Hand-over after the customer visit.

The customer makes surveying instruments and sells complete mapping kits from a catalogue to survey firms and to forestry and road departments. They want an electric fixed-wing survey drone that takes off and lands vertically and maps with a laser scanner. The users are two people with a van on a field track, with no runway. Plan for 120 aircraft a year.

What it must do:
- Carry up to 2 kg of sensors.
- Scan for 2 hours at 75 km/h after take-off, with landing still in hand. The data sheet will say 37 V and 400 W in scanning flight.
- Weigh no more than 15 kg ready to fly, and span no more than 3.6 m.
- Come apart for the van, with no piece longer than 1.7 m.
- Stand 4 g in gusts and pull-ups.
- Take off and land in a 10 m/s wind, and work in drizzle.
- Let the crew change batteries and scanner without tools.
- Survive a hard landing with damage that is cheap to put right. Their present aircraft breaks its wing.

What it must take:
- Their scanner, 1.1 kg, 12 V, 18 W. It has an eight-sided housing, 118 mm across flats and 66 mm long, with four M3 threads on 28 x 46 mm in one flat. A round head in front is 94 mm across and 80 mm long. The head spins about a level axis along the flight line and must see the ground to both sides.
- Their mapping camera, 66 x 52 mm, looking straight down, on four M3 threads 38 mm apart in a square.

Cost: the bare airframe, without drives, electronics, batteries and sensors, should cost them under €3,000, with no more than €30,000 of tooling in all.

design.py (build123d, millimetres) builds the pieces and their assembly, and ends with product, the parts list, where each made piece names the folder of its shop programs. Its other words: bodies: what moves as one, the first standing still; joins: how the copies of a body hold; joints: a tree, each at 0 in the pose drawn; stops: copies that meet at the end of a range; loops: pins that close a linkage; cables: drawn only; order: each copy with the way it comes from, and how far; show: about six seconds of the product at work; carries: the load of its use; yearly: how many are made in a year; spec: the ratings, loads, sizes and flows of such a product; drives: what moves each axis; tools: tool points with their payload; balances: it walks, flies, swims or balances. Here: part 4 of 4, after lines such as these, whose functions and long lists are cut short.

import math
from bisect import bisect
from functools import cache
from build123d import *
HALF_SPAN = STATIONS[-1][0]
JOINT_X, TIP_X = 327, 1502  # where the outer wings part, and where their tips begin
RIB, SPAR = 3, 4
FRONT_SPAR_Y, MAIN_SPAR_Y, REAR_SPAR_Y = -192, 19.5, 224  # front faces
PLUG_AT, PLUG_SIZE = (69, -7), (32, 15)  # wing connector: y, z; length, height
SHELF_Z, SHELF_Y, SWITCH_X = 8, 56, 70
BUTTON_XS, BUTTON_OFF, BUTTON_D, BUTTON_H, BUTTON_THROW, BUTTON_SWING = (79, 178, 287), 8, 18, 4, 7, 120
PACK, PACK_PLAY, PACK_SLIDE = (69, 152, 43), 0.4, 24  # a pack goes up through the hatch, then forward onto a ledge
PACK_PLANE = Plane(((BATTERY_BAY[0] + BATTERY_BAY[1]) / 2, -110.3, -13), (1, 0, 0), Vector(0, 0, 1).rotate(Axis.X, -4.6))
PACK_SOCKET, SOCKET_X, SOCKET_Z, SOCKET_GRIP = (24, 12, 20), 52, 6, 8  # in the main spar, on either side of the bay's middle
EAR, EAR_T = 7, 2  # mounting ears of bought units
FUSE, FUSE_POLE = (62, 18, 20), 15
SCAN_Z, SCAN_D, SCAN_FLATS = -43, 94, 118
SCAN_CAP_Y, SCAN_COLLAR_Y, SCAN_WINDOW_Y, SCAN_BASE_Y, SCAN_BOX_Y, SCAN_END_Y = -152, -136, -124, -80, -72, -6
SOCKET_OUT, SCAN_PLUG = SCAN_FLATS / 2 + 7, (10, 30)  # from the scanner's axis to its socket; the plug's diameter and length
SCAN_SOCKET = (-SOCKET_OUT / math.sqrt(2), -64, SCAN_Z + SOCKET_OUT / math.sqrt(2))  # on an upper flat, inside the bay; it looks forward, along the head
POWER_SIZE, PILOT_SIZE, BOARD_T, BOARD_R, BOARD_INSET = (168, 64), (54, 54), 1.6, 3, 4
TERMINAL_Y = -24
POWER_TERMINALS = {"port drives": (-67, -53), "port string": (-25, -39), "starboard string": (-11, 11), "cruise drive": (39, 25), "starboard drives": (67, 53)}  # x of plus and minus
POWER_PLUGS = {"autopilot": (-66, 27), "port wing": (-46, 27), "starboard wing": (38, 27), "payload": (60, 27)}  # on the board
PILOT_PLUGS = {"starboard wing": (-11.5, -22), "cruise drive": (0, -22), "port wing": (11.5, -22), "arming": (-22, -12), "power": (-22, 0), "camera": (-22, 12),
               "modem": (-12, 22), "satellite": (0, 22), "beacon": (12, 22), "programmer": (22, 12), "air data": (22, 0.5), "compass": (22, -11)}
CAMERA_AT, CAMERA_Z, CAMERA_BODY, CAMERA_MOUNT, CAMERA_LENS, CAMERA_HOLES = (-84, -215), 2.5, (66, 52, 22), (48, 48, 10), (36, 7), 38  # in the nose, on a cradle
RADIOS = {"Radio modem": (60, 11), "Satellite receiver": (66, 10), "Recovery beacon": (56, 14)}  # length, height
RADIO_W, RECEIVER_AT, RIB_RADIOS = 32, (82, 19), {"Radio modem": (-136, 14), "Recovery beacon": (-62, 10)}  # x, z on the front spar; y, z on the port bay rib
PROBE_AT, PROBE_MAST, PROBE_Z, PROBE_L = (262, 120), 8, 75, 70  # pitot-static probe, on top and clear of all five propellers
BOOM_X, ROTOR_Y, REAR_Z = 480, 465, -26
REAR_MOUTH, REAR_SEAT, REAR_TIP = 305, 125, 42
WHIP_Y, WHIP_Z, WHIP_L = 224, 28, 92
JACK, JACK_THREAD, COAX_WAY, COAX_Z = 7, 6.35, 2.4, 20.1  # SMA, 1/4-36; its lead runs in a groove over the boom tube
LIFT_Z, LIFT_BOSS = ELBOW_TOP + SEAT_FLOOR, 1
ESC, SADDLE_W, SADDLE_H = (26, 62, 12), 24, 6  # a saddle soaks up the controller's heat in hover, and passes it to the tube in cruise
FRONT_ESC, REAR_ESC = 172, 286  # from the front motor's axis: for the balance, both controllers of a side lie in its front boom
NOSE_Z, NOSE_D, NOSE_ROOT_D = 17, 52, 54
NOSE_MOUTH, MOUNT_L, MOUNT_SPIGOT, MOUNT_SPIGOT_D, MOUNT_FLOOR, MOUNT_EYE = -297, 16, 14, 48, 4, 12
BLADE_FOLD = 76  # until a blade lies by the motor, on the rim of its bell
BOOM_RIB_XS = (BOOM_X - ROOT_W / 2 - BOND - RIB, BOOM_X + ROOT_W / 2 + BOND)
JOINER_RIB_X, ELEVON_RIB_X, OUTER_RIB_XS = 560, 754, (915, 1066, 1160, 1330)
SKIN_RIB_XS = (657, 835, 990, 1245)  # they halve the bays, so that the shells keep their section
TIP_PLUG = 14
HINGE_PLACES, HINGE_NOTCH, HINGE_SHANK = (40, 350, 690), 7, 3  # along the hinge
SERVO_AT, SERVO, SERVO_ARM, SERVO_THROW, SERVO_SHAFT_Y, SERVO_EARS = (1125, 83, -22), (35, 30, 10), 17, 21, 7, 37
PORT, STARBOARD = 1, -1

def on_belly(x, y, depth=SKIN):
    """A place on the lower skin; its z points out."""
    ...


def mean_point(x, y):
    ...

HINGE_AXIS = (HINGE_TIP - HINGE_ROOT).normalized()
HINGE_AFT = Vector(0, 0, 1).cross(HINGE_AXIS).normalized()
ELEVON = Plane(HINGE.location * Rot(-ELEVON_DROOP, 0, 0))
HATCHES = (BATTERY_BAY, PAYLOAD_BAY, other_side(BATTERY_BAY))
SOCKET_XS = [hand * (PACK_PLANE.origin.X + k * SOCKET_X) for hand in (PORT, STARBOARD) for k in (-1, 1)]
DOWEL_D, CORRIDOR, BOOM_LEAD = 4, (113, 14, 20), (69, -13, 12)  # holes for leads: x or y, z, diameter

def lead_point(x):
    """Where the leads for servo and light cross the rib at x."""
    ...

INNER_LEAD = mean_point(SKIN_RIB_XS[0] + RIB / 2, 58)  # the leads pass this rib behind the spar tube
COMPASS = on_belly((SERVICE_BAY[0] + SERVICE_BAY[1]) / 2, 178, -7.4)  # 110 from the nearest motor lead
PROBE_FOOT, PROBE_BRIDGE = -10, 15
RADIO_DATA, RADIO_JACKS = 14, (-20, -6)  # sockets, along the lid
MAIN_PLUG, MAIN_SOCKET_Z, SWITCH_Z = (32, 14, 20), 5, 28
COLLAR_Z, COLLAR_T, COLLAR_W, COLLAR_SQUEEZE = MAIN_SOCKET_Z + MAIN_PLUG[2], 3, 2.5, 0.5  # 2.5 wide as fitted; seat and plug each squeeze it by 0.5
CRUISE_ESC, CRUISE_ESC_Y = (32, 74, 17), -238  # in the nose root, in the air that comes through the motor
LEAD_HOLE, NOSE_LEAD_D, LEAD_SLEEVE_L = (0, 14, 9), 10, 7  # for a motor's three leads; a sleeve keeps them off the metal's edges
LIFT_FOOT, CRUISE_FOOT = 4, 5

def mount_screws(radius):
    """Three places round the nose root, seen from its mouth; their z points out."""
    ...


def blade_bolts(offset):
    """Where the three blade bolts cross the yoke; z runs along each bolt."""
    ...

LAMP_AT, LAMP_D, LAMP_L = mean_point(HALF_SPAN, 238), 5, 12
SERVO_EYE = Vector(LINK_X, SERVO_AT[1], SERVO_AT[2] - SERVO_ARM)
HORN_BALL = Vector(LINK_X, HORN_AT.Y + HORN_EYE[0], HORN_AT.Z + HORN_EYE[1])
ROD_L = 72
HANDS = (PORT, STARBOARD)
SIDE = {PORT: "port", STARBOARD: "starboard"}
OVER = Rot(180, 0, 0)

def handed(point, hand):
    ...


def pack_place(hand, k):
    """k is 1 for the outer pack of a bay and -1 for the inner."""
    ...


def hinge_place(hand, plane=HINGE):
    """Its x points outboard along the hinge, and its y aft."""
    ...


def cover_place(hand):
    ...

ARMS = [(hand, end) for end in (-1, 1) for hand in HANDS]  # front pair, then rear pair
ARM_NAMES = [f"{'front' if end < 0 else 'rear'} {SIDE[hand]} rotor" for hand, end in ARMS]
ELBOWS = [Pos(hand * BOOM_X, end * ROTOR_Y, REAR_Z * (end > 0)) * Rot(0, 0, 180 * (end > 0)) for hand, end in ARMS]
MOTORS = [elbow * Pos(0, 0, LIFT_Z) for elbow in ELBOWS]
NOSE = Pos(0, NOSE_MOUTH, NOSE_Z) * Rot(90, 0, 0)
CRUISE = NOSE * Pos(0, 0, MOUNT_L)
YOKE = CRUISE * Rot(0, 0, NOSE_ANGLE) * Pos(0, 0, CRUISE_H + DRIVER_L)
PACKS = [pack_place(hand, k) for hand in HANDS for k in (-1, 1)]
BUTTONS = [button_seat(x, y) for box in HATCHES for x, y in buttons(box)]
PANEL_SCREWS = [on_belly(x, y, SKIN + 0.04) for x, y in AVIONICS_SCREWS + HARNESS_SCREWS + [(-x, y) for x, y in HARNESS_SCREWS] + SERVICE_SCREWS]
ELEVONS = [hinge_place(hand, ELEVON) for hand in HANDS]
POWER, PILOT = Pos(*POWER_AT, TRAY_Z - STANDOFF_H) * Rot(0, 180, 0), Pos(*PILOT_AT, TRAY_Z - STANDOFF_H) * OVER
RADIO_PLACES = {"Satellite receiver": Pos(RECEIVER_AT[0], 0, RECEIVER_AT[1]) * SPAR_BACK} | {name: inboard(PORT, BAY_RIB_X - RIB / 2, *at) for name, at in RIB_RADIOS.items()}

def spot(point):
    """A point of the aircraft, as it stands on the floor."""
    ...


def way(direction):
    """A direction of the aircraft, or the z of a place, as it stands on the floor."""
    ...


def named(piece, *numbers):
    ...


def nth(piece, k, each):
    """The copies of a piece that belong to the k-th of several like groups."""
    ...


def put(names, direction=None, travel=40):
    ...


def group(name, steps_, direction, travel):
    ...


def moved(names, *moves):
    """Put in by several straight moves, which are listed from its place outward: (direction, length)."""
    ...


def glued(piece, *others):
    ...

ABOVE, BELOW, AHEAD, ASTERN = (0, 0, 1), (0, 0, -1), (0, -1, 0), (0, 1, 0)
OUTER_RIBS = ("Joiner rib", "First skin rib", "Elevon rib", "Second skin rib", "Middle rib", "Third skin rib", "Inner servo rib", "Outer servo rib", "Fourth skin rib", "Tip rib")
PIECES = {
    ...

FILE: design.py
    **{name: {"bought": size, "finish": "black" if name in ("Countersunk screw", "Propeller nut") else "brass" if name == "Insert" else "steel"} for name, size in {
        "Countersunk screw": "ISO10642 M3x8", "Insert": "INSERT M3x4", "Panel screw": "TAPPING 2.2x6.5", "Scanner screw": "ISO7380 M3x8", "Board screw": "ISO7380 M3x6",
        "Saddle screw": "ISO10642 M3x6", "Propeller screw": "ISO7380 M3x12", "Cruise motor screw": "ISO4762 M4x8", "Lift motor screw": "ISO4762 M3x10",
        "Elbow screw": "ISO4762 M3x10", "Blade bolt": "ISO4762 M3x20", "Link screw": "ISO4762 M2x8", "Lock nut": "ISO10511 M3", "Propeller nut": "ISO7040 M6",
        "Washer": "ISO7089 M6", "Drive pin": "ISO2338 3x8", "Fin dowel": "ISO2338 4x16", "Pushrod": f"ROD M2x{ROD_L}"}.items()},
}

PROPELLERS = ["Anticlockwise propeller-1", "Clockwise propeller-1", "Clockwise propeller-2", "Anticlockwise propeller-2"]
BOOMS, LEGS = named("Front boom", 1, 2) + named("Rear boom", 1, 2), named("Front leg", 1, 2) + named("Rear leg", 1, 2)
BELLY_FRAMES = [f"{name}-1" for name in ("Port battery tray", "Starboard battery tray", "Payload frame", "Avionics frame", "Port harness frame", "Starboard harness frame", "Service frame")]
SCANNER_PIECES = [f"Scanner {name}-1" for name in ("housing", "base", "window", "collar", "cap", "rotor")]

# For transport the outer wings pull off once their shear screws are out, and the booms once their posts are; strapped packs count as airframe too
BODIES = {"airframe": ["Centre lower skin-1"], "scanner rotor": ["Scanner rotor-1"], "main plug": ["Main plug-1"],
          "payload hatch": ["Payload hatch-1", "Payload plate-1", "Scanner strap-1", "Scanner plug-1", *SCANNER_PIECES[:5], *nth("Insert", 4, 4), *nth("Payload damper", 0, 4),
                            *nth("Scanner screw", 0, 6), *named("Lock nut", 1, 2), *nth("Board screw", 7, 4)],
          "nose rotor": ["Cruise motor bell-1", "Sensor magnet-1", "Drive pin-1", "Propeller yoke-1", "Washer-1", "Propeller nut-1", *nth("Blade bolt", 0, 3), *named("Lock nut", 3, 4, 5)]}
JOINTS = [{"name": "nose propeller", "type": "hinge", "on": "airframe", "moves": "nose rotor", "at": spot(CRUISE), "axis": way(AHEAD)}]
# The nose propeller takes 2.3 N m at 6800 rpm; its controller's limit of 60 A gives 2.7. For take-off and landing the controller holds it as drawn, with all tips clear of the ground.
DRIVES = [{"joint": "nose propeller", "by": ["Cruise motor winding-1", "Cruise motor bell-1"], "rated": 1.3, "peak": 2.7, "speed": 40800, "brake": False},
          {"joint": "scanner", "by": ["Scanner base-1", "Scanner rotor-1"], "rated": 0.01, "peak": 0.03, "speed": 3600, "brake": False}]
LOOPS, STOPS = [], []
# Frames, spar caps and the faces of fins and elevons are bonded with epoxy, and skins with elastic polyurethane, which also seals the top seams;
# the belly's seams are left open to drain
# Screws in metal get threadlocker, the blade bolts are of class 12.9, and both boards are lacquered against damp
NOSE_STRIPS, BUTTON_FRAMES = ["Port nose strip-1", "Starboard nose strip-1"], ["Port battery tray-1", "Payload frame-1", "Starboard battery tray-1"]
JOINS = [*glued("Centre upper skin-1", "Centre lower skin-1"), *glued("Centre lower skin-1", *BELLY_FRAMES),
         *glued("Front spar-1", "Nose root-1", *named("Bay rib", 1, 2), *named("Centre root rib", 1, 2), *BELLY_FRAMES[:3]),
         *glued("Main spar-1", "Top shelf-1", *named("Bay rib", 1, 2), *named("Centre root rib", 1, 2), *BELLY_FRAMES[:3], *named("String fuse", 1, 2)),
         *glued("Joiner sleeve-1", *named("Bay rib", 1, 2), *named("Centre root rib", 1, 2), *named("Root plate", 1, 2)),
         *glued("Top shelf-1", "Centre upper skin-1", "Satellite antenna-1", "Main socket-1", "Plug collar-1"),
         *glued("Service frame-1", "Centre upper skin-1", "Air data probe-1"), *glued("Nose mount-1", "Rotor sensor-1", "Cruise lead sleeve-1"), *glued("Cruise motor bell-1", "Sensor magnet-1"),
         *glued("Nose root-1", "Cruise controller-1"), *glued("Service frame-1", "Magnetometer-1"),  # these two on foam tape, which peels off
         ["Drive pin-1", "Cruise motor bell-1", "press"], ["Lens cap-1", "Centre lower skin-1", "press"],
         *([f"Battery plug-{n}", f"Battery socket-{n}", "press"] for n in range(1, 5))]  # pushed home by hand, and gripped by its sprung contacts
for skin_ in ("Centre lower skin-1", "Centre upper skin-1"):
    JOINS += glued(skin_, "Front spar-1", "Main spar-1", "Tail spar-1", *NOSE_STRIPS, *(f"{name}-{n}" for name in ("Bay rib", "Tail rib", "Centre root rib", "Root plate") for n in (1, 2)))
for k, host in enumerate([*BUTTON_FRAMES, "Avionics frame-1", "Payload hatch-1"]):
    JOINS += [[insert, host, "press"] for insert in nth("Insert", k, 4)]  # knurled, and melted in with a hot tip
for n, seat in enumerate(BUTTONS, 1):  # a third of a turn, from detent to detent, frees a hatch
    name, pair = f"turn button {n}", [f"Turn button-{n}", BUTTON_FRAMES[(n - 1) // 4]]
    BODIES[name] = pair[:1]
    JOINTS.append({"name": name, "type": "hinge", "on": "airframe", "moves": name, "at": spot(seat), "axis": way(seat), "range": [0, BUTTON_SWING], "holds_by": pair})
    STOPS += [{"joint": name, "at": at, "between": pair} for at in (0, BUTTON_SWING)]
for k, (name, box) in enumerate(zip(("port battery hatch", "payload hatch", "starboard battery hatch"), HATCHES)):
    hatch, first = f"{name.capitalize()}-1", 4 * k + 1
    BODIES.setdefault(name, [hatch])
    JOINTS.append({"name": name, "type": "slide", "on": "airframe", "moves": name, "at": spot(on_belly((box[0] + box[1]) / 2, (box[2] + box[3]) / 2, 0)), "axis": way(BELOW),
                   "range": [0, 30], "loose": True, "after": {f"turn button {n}": BUTTON_SWING for n in range(first, first + 4)}, "holds_by": [f"Turn button-{first}", hatch]})
JOINTS += [{"name": "scanner", "type": "hinge", "on": "payload hatch", "moves": "scanner rotor", "at": spot((0, SCAN_BASE_Y - 20, SCAN_Z)), "axis": way(AHEAD)},
           {"name": "main plug", "type": "slide", "on": "airframe", "moves": "main plug", "at": spot((SWITCH_X, SHELF_Y, COLLAR_Z)), "axis": way(ABOVE), "range": [0, 25],
            "loose": True, "holds_by": ["Plug collar-1", "Main plug-1"]}]
for n, bolt in enumerate(blade_bolts(0), 1):  # a blade folds aft until it lies by the motor, and is flung out when the motor runs; each lock nut sets the fork's drag
    BODIES[f"nose blade {n}"] = [f"Nose blade-{n}"]
    JOINTS.append({"name": f"nose blade {n}", "type": "hinge", "on": "nose rotor", "moves": f"nose blade {n}", "at": spot(YOKE * bolt), "axis": way(Plane(YOKE * bolt).z_dir),
                   "range": [0, BLADE_FOLD], "holds_by": ["Propeller yoke-1", f"Nose blade-{n}"]})
    STOPS += [{"joint": f"nose blade {n}", "at": at, "between": [f"Nose blade-{n}", stop]} for at, stop in ((0, "Propeller yoke-1"), (BLADE_FOLD, "Cruise motor bell-1"))]
# A lift rotor pulls 64 N at 9600 rpm and 1.2 N m, and hover asks 37 N of each front one.
for k, name in enumerate(ARM_NAMES):
    n = k + 1
    BODIES[name] = [f"Lift motor bell-{n}", PROPELLERS[k], f"Propeller cap-{n}", *nth("Propeller screw", k, 2)]
    JOINTS.append({"name": name, "type": "hinge", "on": "airframe", "moves": name, "at": spot(MOTORS[k]), "axis": way(ABOVE)})
    DRIVES.append({"joint": name, "by": [f"Lift motor winding-{n}", f"Lift motor bell-{n}"], "rated": 0.8, "peak": 1.2, "speed": 57600, "brake": False})
    JOINS += glued(f"Boom elbow-{n}", BOOMS[k], *nth("Compression limiter", k, 2)) + glued(LEGS[k], f"Leg post-{n}", f"Foot-{n}") + glued(f"Motor seat-{n}", f"Lift lead sleeve-{n}")
    JOINS += glued(f"Controller saddle-{n}", f"Lift controller-{n}")  # on heat-conducting tape
for k, hand in enumerate(HANDS):
    n, side, Side_ = k + 1, SIDE[hand], SIDE[hand].title()
    BODIES[f"{side} servo arm"] = [f"Servo arm-{n}", f"Link ball-{2 * n - 1}", f"Link screw-{2 * n - 1}"]
    BODIES[f"{side} pushrod"] = [f"Pushrod-{n}", *nth("Link socket", k, 2)]
    BODIES[f"{side} elevon"] = [f"Elevon core-{n}", *nth("Elevon face", k, 2), f"Elevon horn-{n}", f"Link ball-{2 * n}", f"Link screw-{2 * n}", *nth("Hinge fork", k, 3)]
    JOINTS += [{"name": f"{side} servo", "type": "hinge", "on": "airframe", "moves": f"{side} servo arm", "at": spot(handed(SERVO_AT, hand)), "axis": way((1, 0, 0)),
                "range": [-SERVO_THROW, SERVO_THROW]},
               {"name": f"{side} link", "type": "ball", "on": f"{side} servo arm", "moves": f"{side} pushrod", "at": spot(handed(SERVO_EYE, hand)), "axis": way((1, 0, 0)),
                "range": {"tilt": [-5, 5], "lean": [-5, 5], "turn": [-30, 30]}},
               {"name": f"{side} elevon", "type": "hinge", "on": "airframe", "moves": f"{side} elevon", "at": spot(hinge_place(hand) * Pos(HINGE_PLACES[1], 0)),
                "axis": way(handed(HINGE_AXIS, hand) * hand), "range": [-28, 28]}]
    LOOPS.append({"between": [f"{side} pushrod", f"{side} elevon"], "type": "ball", "at": spot(handed(HORN_BALL, hand)), "axis": way((1, 0, 0))})
    DRIVES.append({"joint": f"{side} servo", "by": [f"Servo case-{n}", f"Servo arm-{n}"], "rated": 0.5, "peak": 1.0, "speed": 400, "brake": False})
    framing = [f"{name}-{n}" for name in ("Wing root rib", "Inner boom rib", "Outer boom rib", *OUTER_RIBS, "Nose spar", "Rear spar", "Root web")]
    JOINS += [*glued(f"{Side_} lower skin-1", f"{Side_} upper skin-1", f"{Side_} servo frame-1", f"{Side_} wing tip-1", f"Lower spar cap-{n}", *framing),
              *glued(f"{Side_} upper skin-1", f"{Side_} wing tip-1", f"Upper spar cap-{n}", *framing), *glued(f"{Side_} wing tip-1", f"Navigation light-{n}"),
              *glued(f"Wing spar-{n}", *(f"{name}-{n}" for name in (*OUTER_RIBS, "Upper spar cap", "Lower spar cap"))),
              *glued(f"Rear spar-{n}", f"Elevon rib-{n}", *nth("Hinge eye", k, 3)),
              *glued(f"Wing joiner-{n}", *framing[:4], f"Rear boom root-{n}"), *glued(f"Wing root rib-{n}", f"Root web-{n}", f"Wing plug-{n}", *nth("Wing pin", k, 2)),
              *glued(f"Inner boom rib-{n}", f"Root web-{n}", f"Front boom root-{n}", f"Rear boom root-{n}"), *glued(f"Outer boom rib-{n}", f"Front boom root-{n}", f"Rear boom root-{n}"),
              *glued(f"Elevon core-{n}", *nth("Elevon face", k, 2), f"Elevon horn-{n}", *nth("Hinge fork", k, 3)),
              *glued(*nth("Elevon face", k, 2)), *glued(f"Fin core-{n}", *nth("Fin face", k, 2)),
              *glued(f"Centre root rib-{n}", f"Root plate-{n}", f"Fin dowel-{n}", *nth("Pin block", k, 2), f"Wing socket-{n}"),
              *glued(f"Rear boom root-{n}", f"Antenna jack-{n}"), *glued(f"Spar tube-{n}", f"Wing joiner-{n}", *framing[4:8]),
              *glued(f"Pushrod-{n}", f"Link socket-{2 * n - 1}"),  # the other socket sets the length, and can't turn once its ball is screwed on
              *([f"Battery strap-{n}", held, "tie"] for held in (*nth("Battery pack", k, 2), f"{Side_} battery tray-1"))]  # hook and loop


def arm_steps(k):
    n, out = k + 1, (0, ARMS[k][1], 0)
    motor = [put(f"Motor seat-{n}"), put(f"Lift lead sleeve-{n}", BELOW),
             put([f"Lift motor {part}-{n}" for part in ("base", "winding", "bell")] + nth("Lift motor bearing", k, 2), ABOVE), put(nth("Lift motor screw", k, 4), BELOW)]
    controllers = []
    for m in (n + 2, n) if k < 2 else ():  # their leads reach out of the tube, and meet the motors' there
        controllers += [*group(f"lift controller {m}", [put(f"Controller saddle-{m}"), put(f"Lift controller-{m}", ABOVE)], out, REAR_ESC + 10), put(f"Saddle screw-{m}", BELOW)]
    arm = [put(BOOMS[k]), *controllers, put(f"Boom elbow-{n}", out), put(f"Panel screw-{33 + k}", ABOVE), put(nth("Compression limiter", k, 2), BELOW),
           *group(f"lift motor {n}", motor, ABOVE, 40), put(nth("Elbow screw", k, 2), BELOW)]
    leg = [put(f"Leg post-{n}"), put(LEGS[k], BELOW), put(f"Foot-{n}", BELOW)]
    return [*group(f"arm {n}", arm, out, 200), *group(f"leg {n}", leg, BELOW, 60), put(f"Post screw-{n}", ABOVE)]


def wing_steps(k):
    hand, n = HANDS[k], k + 1
    side, out, back = SIDE[hand].title(), (hand, 0, 0), (-hand, 0, 0)
    root = [put(f"Wing root rib-{n}"), put(nth("Wing pin", k, 2) + [f"Wing plug-{n}"], out)]
    joiner = [put(f"Wing joiner-{n}"), put(f"Spar tube-{n}", out, 150)]
    framing = [put(f"Wing spar-{n}"), put(f"Lower spar cap-{n}", BELOW), put(f"Rear spar-{n}", ASTERN), put([f"{name}-{n}" for name in OUTER_RIBS], ABOVE, 60),
               put(f"Upper spar cap-{n}", ABOVE), *group(f"{side} joiner", joiner, back, 620), put(f"Outer boom rib-{n}", back, 420), put([f"Front boom root-{n}", f"Rear boom root-{n}"], back, 420),
               put(f"Inner boom rib-{n}", back, 380), put(f"Root web-{n}", ABOVE, 60), *group(f"{side} root rib", root, back, 260)]
    elevon = [put(f"Elevon core-{n}"), *(put(face, ELEVONS[k] * turn) for face, turn in zip(nth("Elevon face", k, 2), (Pos(), OVER))), put(f"Elevon horn-{n}", BELOW),
              put(nth("Hinge eye", k, 3) + nth("Hinge fork", k, 3), handed(-ELEVON.y_dir, hand))]
    link = [put(f"Pushrod-{n}"), put([f"Link socket-{2 * n - 1}", f"Link ball-{2 * n - 1}"], SERVO_EYE - HORN_BALL), put([f"Link socket-{2 * n}", f"Link ball-{2 * n}"], HORN_BALL - SERVO_EYE)]
    return [put(f"{side} lower skin-1"), put(f"{side} servo frame-1", ABOVE), *group(f"{side} wing frame", framing, ABOVE, 100), put(f"Nose spar-{n}", ABOVE),
            put(f"{side} wing tip-1", ABOVE), put(f"{side} upper skin-1", ABOVE, 100), put(f"Navigation light-{n}", out),
            put([f"Servo case-{n}", f"Servo arm-{n}"], BELOW), put(named("Panel screw", 19 + 2 * n, 20 + 2 * n), BELOW),
            put(f"Servo cover-{n}", BELOW), put(nth("Panel screw", 6 + k, 4), cover_place(hand)), {"group": f"{side} elevon", "steps": elevon},
            moved(f"@{side} elevon", (handed(HINGE_AFT, hand), 7.5), (ASTERN, 70)), *group(f"{side} link", link, out, 15), put(nth("Link screw", k, 2), out, 15),
            moved(f"Antenna jack-{n}", (BELOW, 18), (ASTERN, 100)), put(f"Whip antenna-{n}", ABOVE), *arm_steps(k), *arm_steps(k + 2)]


def fin_steps(k):
    return [put(f"Fin core-{k + 1}"), *(put(face, (x, 0, 0)) for face, x in zip(nth("Fin face", k, 2), (-1, 1)))]


SHELF_STEPS = [put("Top shelf-1"), put(["Satellite antenna-1", "Main socket-1"], ABOVE), put("Plug collar-1", ABOVE), put("Arming switch-1", BELOW), put("Switch nut-1", ABOVE)]
FRAME_STEPS = [put("Main spar-1"), put(nth("Battery socket", 0, 4) + named("String fuse", 1, 2), AHEAD), put(named("Panel screw", *range(37, 45)), AHEAD),
               put("Bay rib-1", ABOVE, 80), put([f"{name}-1" for name in RIB_RADIOS], (-1, 0, 0)), put(named("Panel screw", *range(47, 51)), (-1, 0, 0)), put("Bay rib-2", ABOVE, 80),
               *group("front spar", [put("Front spar-1"), put("Satellite receiver-1", ASTERN), put(named("Panel screw", 45, 46), ASTERN)], BELOW, 80), put("Nose root-1", AHEAD),
               *(step for k, hand in enumerate(HANDS) for step in group(f"{SIDE[hand]} centre root", [
                   put(f"Centre root rib-{k + 1}"), put([f"Root plate-{k + 1}", f"Fin dowel-{k + 1}"], (hand, 0, 0)),
                   put([*nth("Pin block", k, 2), f"Wing socket-{k + 1}"], (-hand, 0, 0))], (hand, 0, 0), 40)),
               put("Joiner sleeve-1", (1, 0, 0), 680), *group("top shelf", SHELF_STEPS, ABOVE, 50)]
NOSE_STEPS = [put("Nose mount-1"), put("Cruise lead sleeve-1", AHEAD),
              put(["Cruise motor base-1", "Cruise motor winding-1", "Cruise motor bell-1", *named("Cruise motor bearing", 1, 2)], AHEAD),
              put([*nth("Cruise motor screw", 0, 4), "Sensor magnet-1"], ASTERN, 60), put("Rotor sensor-1", ASTERN, 60), put("Drive pin-1", AHEAD)]
YOKE_STEPS = [put("Propeller yoke-1"), put(nth("Nose blade", 0, 3), AHEAD),
              *(step for k, p in enumerate(blade_bolts(0)) for step in (put(f"Blade bolt-{k + 1}", YOKE * p, 22), put(f"Lock nut-{k + 3}", YOKE * p * OVER, 10)))]
TRAY_STEPS = [put("Avionics tray-1"), put(nth("Board standoff", 0, 6) + nth("Autopilot damper", 0, 4), BELOW), put(named("Board screw", *range(5, 15)), ABOVE),
              put(["Power board-1", "Autopilot board-1"], BELOW), put(named("Board screw", *range(15, 25)), BELOW)]
CAMERA_STEPS = [put("Camera cradle-1"), put("Camera-1", ABOVE), put(nth("Board screw", 6, 4), BELOW)]
SCANNER_STEPS = [put("Payload plate-1"), put(SCANNER_PIECES, BELOW), put(nth("Scanner screw", 0, 4), ABOVE), put("Scanner strap-1", BELOW, 120),
                 put(named("Scanner screw", 5, 6), ABOVE), put(named("Lock nut", 1, 2), BELOW), put("Scanner plug-1", AHEAD)]
PAYLOAD_STEPS = [put("Payload hatch-1"), put(nth("Insert", 4, 4), ABOVE), put(nth("Payload damper", 0, 4), ABOVE), *group("scanner", SCANNER_STEPS, ABOVE, 100),
                 put(nth("Board screw", 7, 4), ABOVE)]
ORDER = [put("Centre lower skin-1"), put(BELLY_FRAMES + NOSE_STRIPS, ABOVE), *(put(f"Insert-{k + 1}", p) for k, p in enumerate(BUTTONS)),
         put(nth("Insert", 3, 4), BELOW), *group("centre frame", FRAME_STEPS, ABOVE, 100), put("Tail spar-1", ABOVE), put(named("Tail rib", 1, 2), ABOVE, 60),
         put("Centre upper skin-1", ABOVE, 100), put("Air data probe-1", ABOVE), put("Magnetometer-1", BELOW), put("Cruise controller-1", AHEAD, 110),
         *group("nose drive", NOSE_STEPS, AHEAD, 40), *(put(f"Countersunk screw-{k + 1}", NOSE * p) for k, p in enumerate(mount_screws(0))),
         {"group": "camera", "steps": CAMERA_STEPS}, moved("@camera", (ASTERN, 85), ((1, 0, 0), 45), (BELOW, 80)),
         moved(named("Panel screw", *range(51, 55)), (ASTERN, 85), ((1, 0, 0), 45), (BELOW, 80)),
         *group("avionics", TRAY_STEPS, BELOW, 70), put(nth("Board screw", 0, 4), BELOW),
         put(["Avionics panel-1", "Port harness panel-1", "Starboard harness panel-1", "Service panel-1"], BELOW), *(put(f"Panel screw-{k + 1}", p) for k, p in enumerate(PANEL_SCREWS)),
         *(step for k, hand in enumerate(HANDS) for step in (*group(f"{SIDE[hand]} fin", fin_steps(k), (hand, 0, 0), 40), *group(f"{SIDE[hand]} wing", wing_steps(k), (hand, 0, 0), 260))),
         put(nth("Shear screw", 0, 4), BELOW), *group("payload", PAYLOAD_STEPS, BELOW, 80),
         moved(nth("Battery pack", 0, 4), (PACK_PLANE.y_dir, PACK_SLIDE), (-PACK_PLANE.z_dir, 70)), *(put(strap) | {"in_place": "wound"} for strap in named("Battery strap", 1, 2)),
         *(moved(f"Battery plug-{k + 1}", (AHEAD, 26), ((math.copysign(PACK_PLANE.origin.X, x) - x, 0, 0), SOCKET_X), (BELOW, 60)) for k, x in enumerate(SOCKET_XS)),
         put(["Port battery hatch-1", "Starboard battery hatch-1"], PACKS[0] * OVER, 30),
         *(put(f"{piece}-{k + 1}", p) for k, p in enumerate(BUTTONS) for piece in ("Turn button", "Wave washer", "Button screw")),
         put(PROPELLERS, ABOVE), put(nth("Propeller cap", 0, 4), ABOVE), put(nth("Propeller screw", 0, 8), ABOVE),
         *group("nose propeller", YOKE_STEPS, AHEAD, 40), put("Washer-1", AHEAD), put("Propeller nut-1", AHEAD),
         put("Lens cap-1", on_belly(*CAMERA_AT)), put("Main plug-1", ABOVE)]


def cable(d, finish, *corners, hand=PORT, start="airframe"):
    """From a point of the body start to one of the airframe; each corner between them is rounded to three diameters or more."""
    points = [handed(p, hand) for p in corners]
    runs = [(b - a).normalized() for a, b in zip(points, points[1:])]
    through = [(points[0], runs[0])]
    for corner, a, b in zip(points[1:], runs, runs[1:]):
        reach = 3.05 * d * math.tan(math.radians(a.get_angle(b)) / 2)
        through += [(corner - a * reach, a), (corner + b * reach, b)] if reach > 1 else [(corner, a + b)]
    through.append((points[-1], runs[-1]))
    return {"d": d, "finish": finish, "through": [["airframe" if k else start, spot(p), way(run)] for k, (p, run) in enumerate(through)]}


def on(place, *points):
    return [(place * Pos(p)).position for p in points]


def shifted(points, *by):
    return [Vector(p) + Vector(*by) for p in points]


def from_power(plug, drop=10, along=0):
    """A plug under the power board, and the corner below it."""
    x, y = POWER_PLUGS[plug]
    return on(POWER, (x + along, y, BOARD_T + SUPPLY_PLUG), (x + along, y, BOARD_T + SUPPLY_PLUG + drop))


def from_pilot(plug, drop=11):
    return on(PILOT, (*PILOT_PLUGS[plug], BOARD_T + SIGNAL_PLUG), (*PILOT_PLUGS[plug], BOARD_T + SIGNAL_PLUG + drop))


def from_lug(terminal, pole, ahead, rise=0):
    """A ring lug on the power board, and the corner ahead of it; pole 0 is plus."""
    x = POWER_TERMINALS[terminal][pole]
    return on(POWER, (x, TERMINAL_Y, BOARD_T + LUG), (x, TERMINAL_Y - ahead, BOARD_T + LUG - rise))


def from_radio(name, x, out=10):
    high = RADIOS[name][1] + (2.5 if x == RADIO_DATA else 4)
    return on(RADIO_PLACES[name], (x, 0, high), (x, 0, high + out))


def from_bay(hand, k, pole, aft):
    """The back of a battery socket; k is 1 for the bay's socket to port. Pole 1 is plus, and lies to port on all four, so that any pack fits any place."""
    x, y = hand * PACK_PLANE.origin.X + k * SOCKET_X + pole * POLE, MAIN_SPAR_Y + PACK_SOCKET[2]
    return [(x, y, SOCKET_Z), (x, y + aft, SOCKET_Z)]


def from_main(k):
    return [(SWITCH_X + 7.5 * k, SHELF_Y, MAIN_SOCKET_Z), (SWITCH_X + 7.5 * k, SHELF_Y, MAIN_SOCKET_Z - 16)]


def to_socket(y, z=0):
    return [(WING_SOCKET_BACK - 16, y, PLUG_AT[1] + z), (WING_SOCKET_BACK, y, PLUG_AT[1] + z)]


def service_loop(start, turn, fold):
    """From the cruise controller's front, back along the controller and across it; each place is (x, z) from the nose's axis."""
    ahead, aft = CRUISE_FRONT - LOOP_AHEAD, CRUISE_FRONT + LOOP_AFT
    corners = (start, CRUISE_FRONT), (start, ahead), (turn, ahead), (fold, aft), ((-fold[0], fold[1]), aft)
    return [(x, y, NOSE_Z + z) for (x, z), y in corners]


def both(d, finish, *corners):
    return [cable(d, finish, *corners, hand=hand) for hand in HANDS]


# Supply rails and leads:
#   37 V, 925 Wh; 60 A in hover, 228 A with all five motors at their limit (4 x 42 A + 60 A), for seconds
#     two strings of 114 A, each of two 5S packs on 150 A plugs with a 125 A fuse between them -> 250 A main plug (pulling it cuts every drive)
#     -> bolted terminals of the power board (85 A each, two to a string's pole) and its shunts
#     -> 100 A wing connectors (84 A) -> two 60 A lift controllers a side -> lift motors (42 A)
#     -> 80 A cruise controller -> cruise motor (60 A); a 4 A fuse on the board feeds the three converters
#   5 V, 3 A: power board -> autopilot -> radio modem, satellite receiver, recovery beacon (which has a cell of its own), magnetometer, air data probe
#   7.4 V, 3 A: power board -> wing connectors -> servos
#   12 V, 3 A: power board -> scanner and camera; -> wing connectors -> navigation lights
#   signals: autopilot -> wing connectors -> throttle of each lift controller, servo pulses; -> cruise controller <- rotor sensor; -> camera trigger;
#     arming switch -> autopilot; satellite antenna -> receiver -> scanner's timing pulse; each whip antenna -> wing connector -> its own port of the modem
# Power leads are single silicone wires for 200 C: 6 mm2 in the 5 mm ones, 4 mm2 in the 4 mm ones and 2.5 mm2 in the lift motors' 3.5 mm ones.
# A white cable holds supply, return and signals in one sheath, and a thin black one is coaxial. Bullet plugs part the leads in each boom root and in the nose root
RED, BLACK, WHITE = "red rubber", "black rubber", "white rubber"
LUG, SUPPLY_PLUG, SIGNAL_PLUG, POLE = 9, 7, 3.6, 6  # heights over a board, and half the pitch of a battery plug's poles
WING_SOCKET_BACK, WING_PLUG_BACK = JOINT_X - 14.1, JOINT_X + 10
PLUS_Y, MINUS_Y, SIGNAL_Y, COAX_Y = 65, 58, 74, 81  # pins of the wing connector
CRUISE_BACK, CRUISE_FRONT = CRUISE_ESC_Y + CRUISE_ESC[1] / 2, CRUISE_ESC_Y - CRUISE_ESC[1] / 2
LOOP_AHEAD, LOOP_AFT = 13, 35  # the nose drive's leads lie folded in the nose root, so that they are plugged with the drive drawn out
PACK_LEAD_X, PACK_LEAD_Z = 3, 26  # a pack's two leads leave the middle of its tail
PACK_LEAD_WAYS = {1: (19, 14, 27), -1: (27, 24, 19)}  # out of the pack, arch, into the plug: to a socket's far and near pole
CAMERA_BACK = CAMERA_AT[1] + CAMERA_BODY[1] / 2
TO_NOSE = [(-113, 36, 14), (-113, 4, 14), (-112, -100, 34), (-90, -150, 38), (0, -160, 30), (0, -182, NOSE_Z), (0, CRUISE_BACK, NOSE_Z)]
SCAN_LEAD = on(Pos(SCAN_SOCKET), (0, -SCAN_PLUG[1], 0), (0, -SCAN_PLUG[1] - 14, 0))
CABLES = [
    # the strings' plus to the main plug, on to the power board, and their returns
    cable(5, RED, *from_bay(PORT, 1, 1, 26), (160, 77, -3), (122, 77, -6), (106, 56, -11), *from_main(1.5)[::-1]),
    cable(5, RED, *from_bay(STARBOARD, 1, 1, 18), (-123, 58, 6), (-100, SHELF_Y, -11), *from_main(-1.5)[::-1]),
    cable(5, RED, *from_main(0.5), (62, 84, -11), *from_lug("port string", 0, 19, 7)[::-1]),
    cable(5, RED, *from_main(-0.5), (48, 76, -11), *from_lug("starboard string", 0, 28, 7)[::-1]),
    cable(5, BLACK, *from_lug("port string", 1, 36), (85, 67, -19), (118, 58, 6), *from_bay(PORT, -1, -1, 18)[::-1]),
    cable(5, BLACK, *from_lug("starboard string", 1, 38), (-85, 62, -19), (-118, 77, -6), (-160, 77, -3), *from_bay(STARBOARD, -1, -1, 26)[::-1]),
    # the drives
    *(cable(5, finish, *from_lug(f"{SIDE[hand]} drives", pole, ahead), *(handed(p, hand) for p in [(140, 104 - ahead, -18), *to_socket(y)]))
      for hand in HANDS for finish, pole, ahead, y in ((RED, 0, 21, PLUS_Y), (BLACK, 1, 27, MINUS_Y))),
    cable(4, RED, *from_lug("cruise drive", 0, 14), (-70, 88, 0), (-113, 80, 19), *shifted(TO_NOSE, 0, 0, 5.4)),
    cable(4, BLACK, *from_lug("cruise drive", 1, 18), (-58, 82, -4), (-90, 80, 0), (-110, 70, 15), *shifted(TO_NOSE, 0, 0, 1.2)),
    cable(2, WHITE, *from_pilot("cruise drive"), (90, 176, -24), (-124, 176, -14), (-124, 92, -8), (-119, 74, 13), *shifted(TO_NOSE, -5, 0, -1)),
    *(cable(4, BLACK, *service_loop(*loop), *on(CRUISE, (x - 6, LEAD_HOLE[1] + z - 2, -MOUNT_L - MOUNT_SPIGOT), (x, LEAD_HOLE[1] + z, -10), (x, LEAD_HOLE[1] + z, CRUISE_FOOT + 2)))
      for x, z, *loop in ((2.05, -1.2, (-7, -2), (15, 9), (14, 16)), (-2.05, -1.2, (-13, -5), (18, 0), (19, 12)), (0, 2.4, (-12, -1), (7, 13), (15, 20)))),
    cable(2, WHITE, *service_loop((8, -3), (8, -16), (8, -16)), *on(CRUISE, (-4, -16, -34), (0, -3, -16), (0, -3, -MOUNT_FLOOR - 4))),  # rotor sensor
    # signals, servo and light supply, and antennas of the wings
    cable(3, WHITE, *from_pilot("port wing"), (138, 152, -22), (150, 124, -18), (176, 86, -10), *to_socket(SIGNAL_Y, -3)),
    cable(3, WHITE, *from_pilot("starboard wing"), (80, 170, -22), (-110, 170, -22), (-148, 128, -20), (-176, 86, -10), *(handed(p, STARBOARD) for p in to_socket(SIGNAL_Y, -3))),
    *(cable(3, WHITE, *from_power(f"{SIDE[hand]} wing"), *(handed(p, hand) for p in [(x, 164, -29), (112, 162, -29), (140, 158, -16), (150, 124, -13), (176, 86, -5), *to_socket(SIGNAL_Y, 3)]))
      for hand, x in ((PORT, 56), (STARBOARD, 80))),
    cable(2, BLACK, *from_radio("Radio modem", RADIO_JACKS[0], 7), (106, -96, 19), (117, 4, 19), (117, 58, 15), (170, 60, 15), (230, 78, 6), *to_socket(COAX_Y)),
    cable(2, BLACK, *from_radio("Radio modem", RADIO_JACKS[1], 10), (103, -96, 20), (114, 4, 21), (114, 50, 21), (100, 84, 16), (-130, 84, 16), (-230, 80, 4),
          *(handed(p, STARBOARD) for p in to_socket(COAX_Y))),
    # payload; the scanner's leads hang in loops that let its hatch come down
    cable(4, WHITE, *SCAN_LEAD, (-114, -106, 8), (-116, -56, -10), (-111, -4, 9), (-111, 44, 9), (-108, 84, -4), (-108, 130, -20), (-104, 156, -30),
          *from_power("payload", 13, 2.5)[::-1], start="payload hatch"),
    cable(2, WHITE, *shifted(SCAN_LEAD, 2, 0, 0), (-44, -158, 10), (40, -160, 10), (70, -160, 22),
          *shifted(from_radio("Satellite receiver", RADIO_DATA, 14)[::-1], -3, 0, 0), start="payload hatch"),
    cable(2.5, WHITE, (-100, CAMERA_BACK, 22), (-100, -172, 22), (-121, -140, 20), (-121, -20, 10), (-116, 4, 9), (-116, 60, 12), (-114, 84, -2), (-115, 120, -26), (-96, 138, -28),
          *from_power("payload", 10, -2.5)[::-1]),
    cable(2, WHITE, (-68, CAMERA_BACK, 22), (-68, -172, 22), (-30, -170, 42), (96, -140, 40), (102, -96, 24), (110, 4, 20), (110, 50, 20), (100, 78, 0), (90, 92, -22), (76, 100, -24),
          *from_pilot("camera")[::-1]),
    # autopilot
    cable(3, WHITE, *on(POWER, *((*POWER_PLUGS["autopilot"], BOARD_T + SIGNAL_PLUG + drop) for drop in (0, 10))), *from_pilot("power")[::-1]),
    cable(3, WHITE, *from_radio("Radio modem", RADIO_DATA, 15), (102, -96, 14), (108, 4, 14), (108, 76, 10), (107, 92, -25), *from_pilot("modem")[::-1]),
    cable(3, WHITE, *from_radio("Satellite receiver", RADIO_DATA, 12), (99, -130, 8), (100, -60, 5), (112, 4, 9), (113, 78, 10), (119, 92, -25), *from_pilot("satellite")[::-1]),

    cable(3, WHITE, *from_radio("Recovery beacon", RADIO_DATA, 11), (106, -40, 10), (116, 4, 12), (120, 79, 10), (132, 91, -25), *from_pilot("beacon")[::-1]),
    cable(2, BLACK, (18, 38, 12), (28, 33, 14), (106, 33, 17), (106, 4, 17), (99, -96, 20), (94, -146, 26), *from_radio("Satellite receiver", RADIO_JACKS[0], 22)[::-1]),
    cable(2, WHITE, (-SWITCH_X, SHELF_Y, SWITCH_Z - 14), (-SWITCH_X, SHELF_Y, 0), (-20, 72, 0), (72, 88, -2), (74, 112, -18), (74, 126, -18), (76, 132, -22), *from_pilot("arming", 8)[::-1]),
    cable(2.5, WHITE, (*PROBE_AT, PROBE_FOOT + 2), (*PROBE_AT, PROBE_FOOT - 8), (246, 132, -17), (191, 134, -13), (162, 143, -12), (140, 143, -12), (137, 136, -25), *from_pilot("air data")[::-1]),
    cable(2.5, WHITE, *on(COMPASS, (0, -7, 3), (0, -22, 3)), (244, 142, -16), (191, 138, -16), (152, 145, -18), (142, 141, -23), *from_pilot("compass")[::-1]),
]
for hand in HANDS:  # from pack to pack through the fuse; a pack's leads cross to the socket behind its neighbour, which leaves slack to draw the plug
    bay_x = hand * PACK_PLANE.origin.X
    for k in (-1, 1):
        fuse_x = bay_x + k * FUSE_POLE
        CABLES.append(cable(5, RED, *from_bay(hand, k, -k, 15.5), (fuse_x, MAIN_SPAR_Y + PACK_SOCKET[2] + 15.5, SOCKET_Z), (fuse_x, MAIN_SPAR_Y - 0.1, SOCKET_Z)))
        for finish, pole in ((RED, 1), (BLACK, -1)):
            leave, arch, enter = PACK_LEAD_WAYS[k * pole]
            at_pack = on(pack_place(hand, -hand * k), *((pole * PACK_LEAD_X, PACK[1] / 2 + out, PACK_LEAD_Z) for out in (0, leave)))
            at_plug = [Vector(bay_x + k * SOCKET_X + pole * POLE, MAIN_SPAR_Y - EAR_T - PACK_SOCKET[2] - out, SOCKET_Z) for out in (enter, 0)]
            CABLES.append(cable(5, finish, *at_pack, (at_pack[1] + at_plug[0]) / 2 + Vector(0, 0, k * arch), *at_plug))

FRONT_ESC_BACK, REAR_ESC_BACK = (along + ESC[1] / 2 - ROTOR_Y for along in (FRONT_ESC, REAR_ESC))
FRONT_WAY = [(356, 55, 0), (368, 36, 8), (384, 0, 8), (408, -50, 4), (430, -76, 4), (BOOM_RIB_XS[0] + RIB, -82, 4)]
REAR_WAY = [(366, BOOM_LEAD[0], -8), (410, BOOM_LEAD[0], -11), (BOOM_RIB_XS[0] + RIB, *BOOM_LEAD[:2])]
TO_FRONT_ESC = [*shifted(FRONT_WAY, 1.5, 2.1, 0), (486, -82, 4), (488, -130, 6), (490, -226, 6), (490, -250, -6), (490, FRONT_ESC_BACK, -6)]  # over the other one, and past the post
TO_REAR_ESC = [*shifted(FRONT_WAY, -1.5, -2.1, 0), (475, -86, 4), (474, -126, -4), (473, REAR_ESC_BACK, -5)]
TO_REAR_MOTOR = [(485, REAR_ESC_BACK, -7), (484, -100, -7), (482, 12, 1.5), (483, 40, 1.2), (485, 78, -7), (485, 104, -26), (490, 200, -30), (490, 270, -30)]
OUTER_LEAD = [Vector(BOOM_RIB_XS[1], *BOOM_LEAD[:2]), mean_point(JOINER_RIB_X, 66), INNER_LEAD,
              *map(lead_point, sorted((ELEVON_RIB_X, *OUTER_RIB_XS, *SKIN_RIB_XS[1:], TIP_X - TIP_PLUG)))]
for route, z in ((TO_FRONT_ESC, 1), (TO_REAR_ESC, -1)):  # each lift controller's supply and throttle
    for finish, y, k in ((RED, PLUS_Y, 1), (BLACK, MINUS_Y, -1)):
        CABLES += both(4, finish, *((WING_PLUG_BACK + out, y, PLUG_AT[1] + 2.1 * z) for out in (0, 8)), *shifted(route, 0, 0, 2.1 * k))
    CABLES += both(1.6, WHITE, (WING_PLUG_BACK, SIGNAL_Y - 3, PLUG_AT[1] + 4 * z), (350, SIGNAL_Y - 4, 0), *shifted(route[:-1], 2.2 * z, 1.6 * z, 0), *shifted(route[-1:], 2.2 * z, 0, 0))
CABLES += [*both(2, BLACK, (WING_PLUG_BACK, COAX_Y, PLUG_AT[1]), *shifted(REAR_WAY, 0, 3.2, -2.4), (BOOM_X - 4, 73, -18), (BOOM_X, REAR_SEAT - 15, REAR_Z + 8.4),
                 (BOOM_X, REAR_SEAT - 1.6, REAR_Z + COAX_Z), (BOOM_X, WHIP_Y - JACK / 2, REAR_Z + COAX_Z)),  # whip antenna
           *both(3, WHITE, (WING_PLUG_BACK, SIGNAL_Y, PLUG_AT[1] + 2), *shifted(REAR_WAY, 0, 1.6, 3.2), *shifted([p for p in OUTER_LEAD if p.X < OUTER_RIB_XS[1] + RIB], 0, -1, 0),
                 (1079, lead_point(OUTER_RIB_XS[1]).Y, -21), (1079, 92, -20), (SERVO_AT[0] - SERVO[0], 92, -20)),  # servo
           *both(2, WHITE, (WING_PLUG_BACK, SIGNAL_Y + 3, PLUG_AT[1]), *shifted(REAR_WAY, 0, 4, 0.6), *shifted(OUTER_LEAD, 0, 1.5, 0),
                 *(LAMP_AT - Vector(d, 0, 0) for d in (30, LAMP_L)))]  # navigation light
for u, v in ((-1.8, -1), (1.8, -1), (0, 2.1)):  # each lift motor's three leads; those of the rear ones run aft between the boom ribs
    through_elbow = (u, 48, v - 7), (u, LEAD_HOLE[1] + v, v - 7), (u, LEAD_HOLE[1] + v, LIFT_Z + LIFT_FOOT + 1)
    CABLES += both(3.5, BLACK, *on(ELBOWS[0], (u, FRONT_ESC - ESC[1] / 2, v - 7), *through_elbow))
    CABLES += both(3.5, BLACK, *shifted(TO_REAR_MOTOR, -u, 0, v), *on(ELBOWS[2], *through_elbow))

SPIN = (1, -1, -1, 1)


def lift(turns):
    return {name: 360 * turns * spin for name, spin in zip(ARM_NAMES, SPIN)}


product = {
    "name": "VTOL survey drone with lidar",
    "yearly": 120,
    "pieces": PIECES,
    "bodies": BODIES,
    "joins": JOINS,
    "joints": JOINTS,
    "stops": STOPS,
    "loops": LOOPS,
    "drives": DRIVES,
    "tools": [{"on": "Payload plate-1", "at": spot((0, SCAN_BOX_Y, SCAN_Z)), "payload_kg": 2}],
    "balances": True,
    "cables": CABLES,
    "order": ORDER,
    "show": [{"move": {"port servo": SERVO_THROW, "starboard servo": SERVO_THROW}, "seconds": 0.6},  # the check before flight
             {"move": {"port servo": -SERVO_THROW, "starboard servo": -SERVO_THROW}, "seconds": 0.7},
             {"move": {"port servo": 0, "starboard servo": 0, **lift(4)}, "seconds": 1.6, "steady": True},  # take-off and hover
             {"move": {**lift(7), "nose propeller": 1080, "scanner": 360}, "seconds": 1.2, "steady": True},  # transition
             {"move": {"nose propeller": 2160, "scanner": 1080, "port servo": 15, "starboard servo": -15}, "seconds": 1, "steady": True},  # scanning, in a turn
             {"move": {"nose propeller": 3240, "scanner": 1800, "port servo": 0, "starboard servo": 0}, "seconds": 1, "steady": True},
             {"move": lift(10), "seconds": 1.2, "steady": True}],  # landing, with the nose propeller parked
    "carries": [{"on": ["Payload plate-1"], "newtons": 20}],
    "spec": {"size": [2 * HALF_SPAN, None, None], "grams": 13500, "volts": 37, "watts": 400, "run_hours": 2},  # scanning at 75 km/h, after 80 Wh for take-off and landing
}
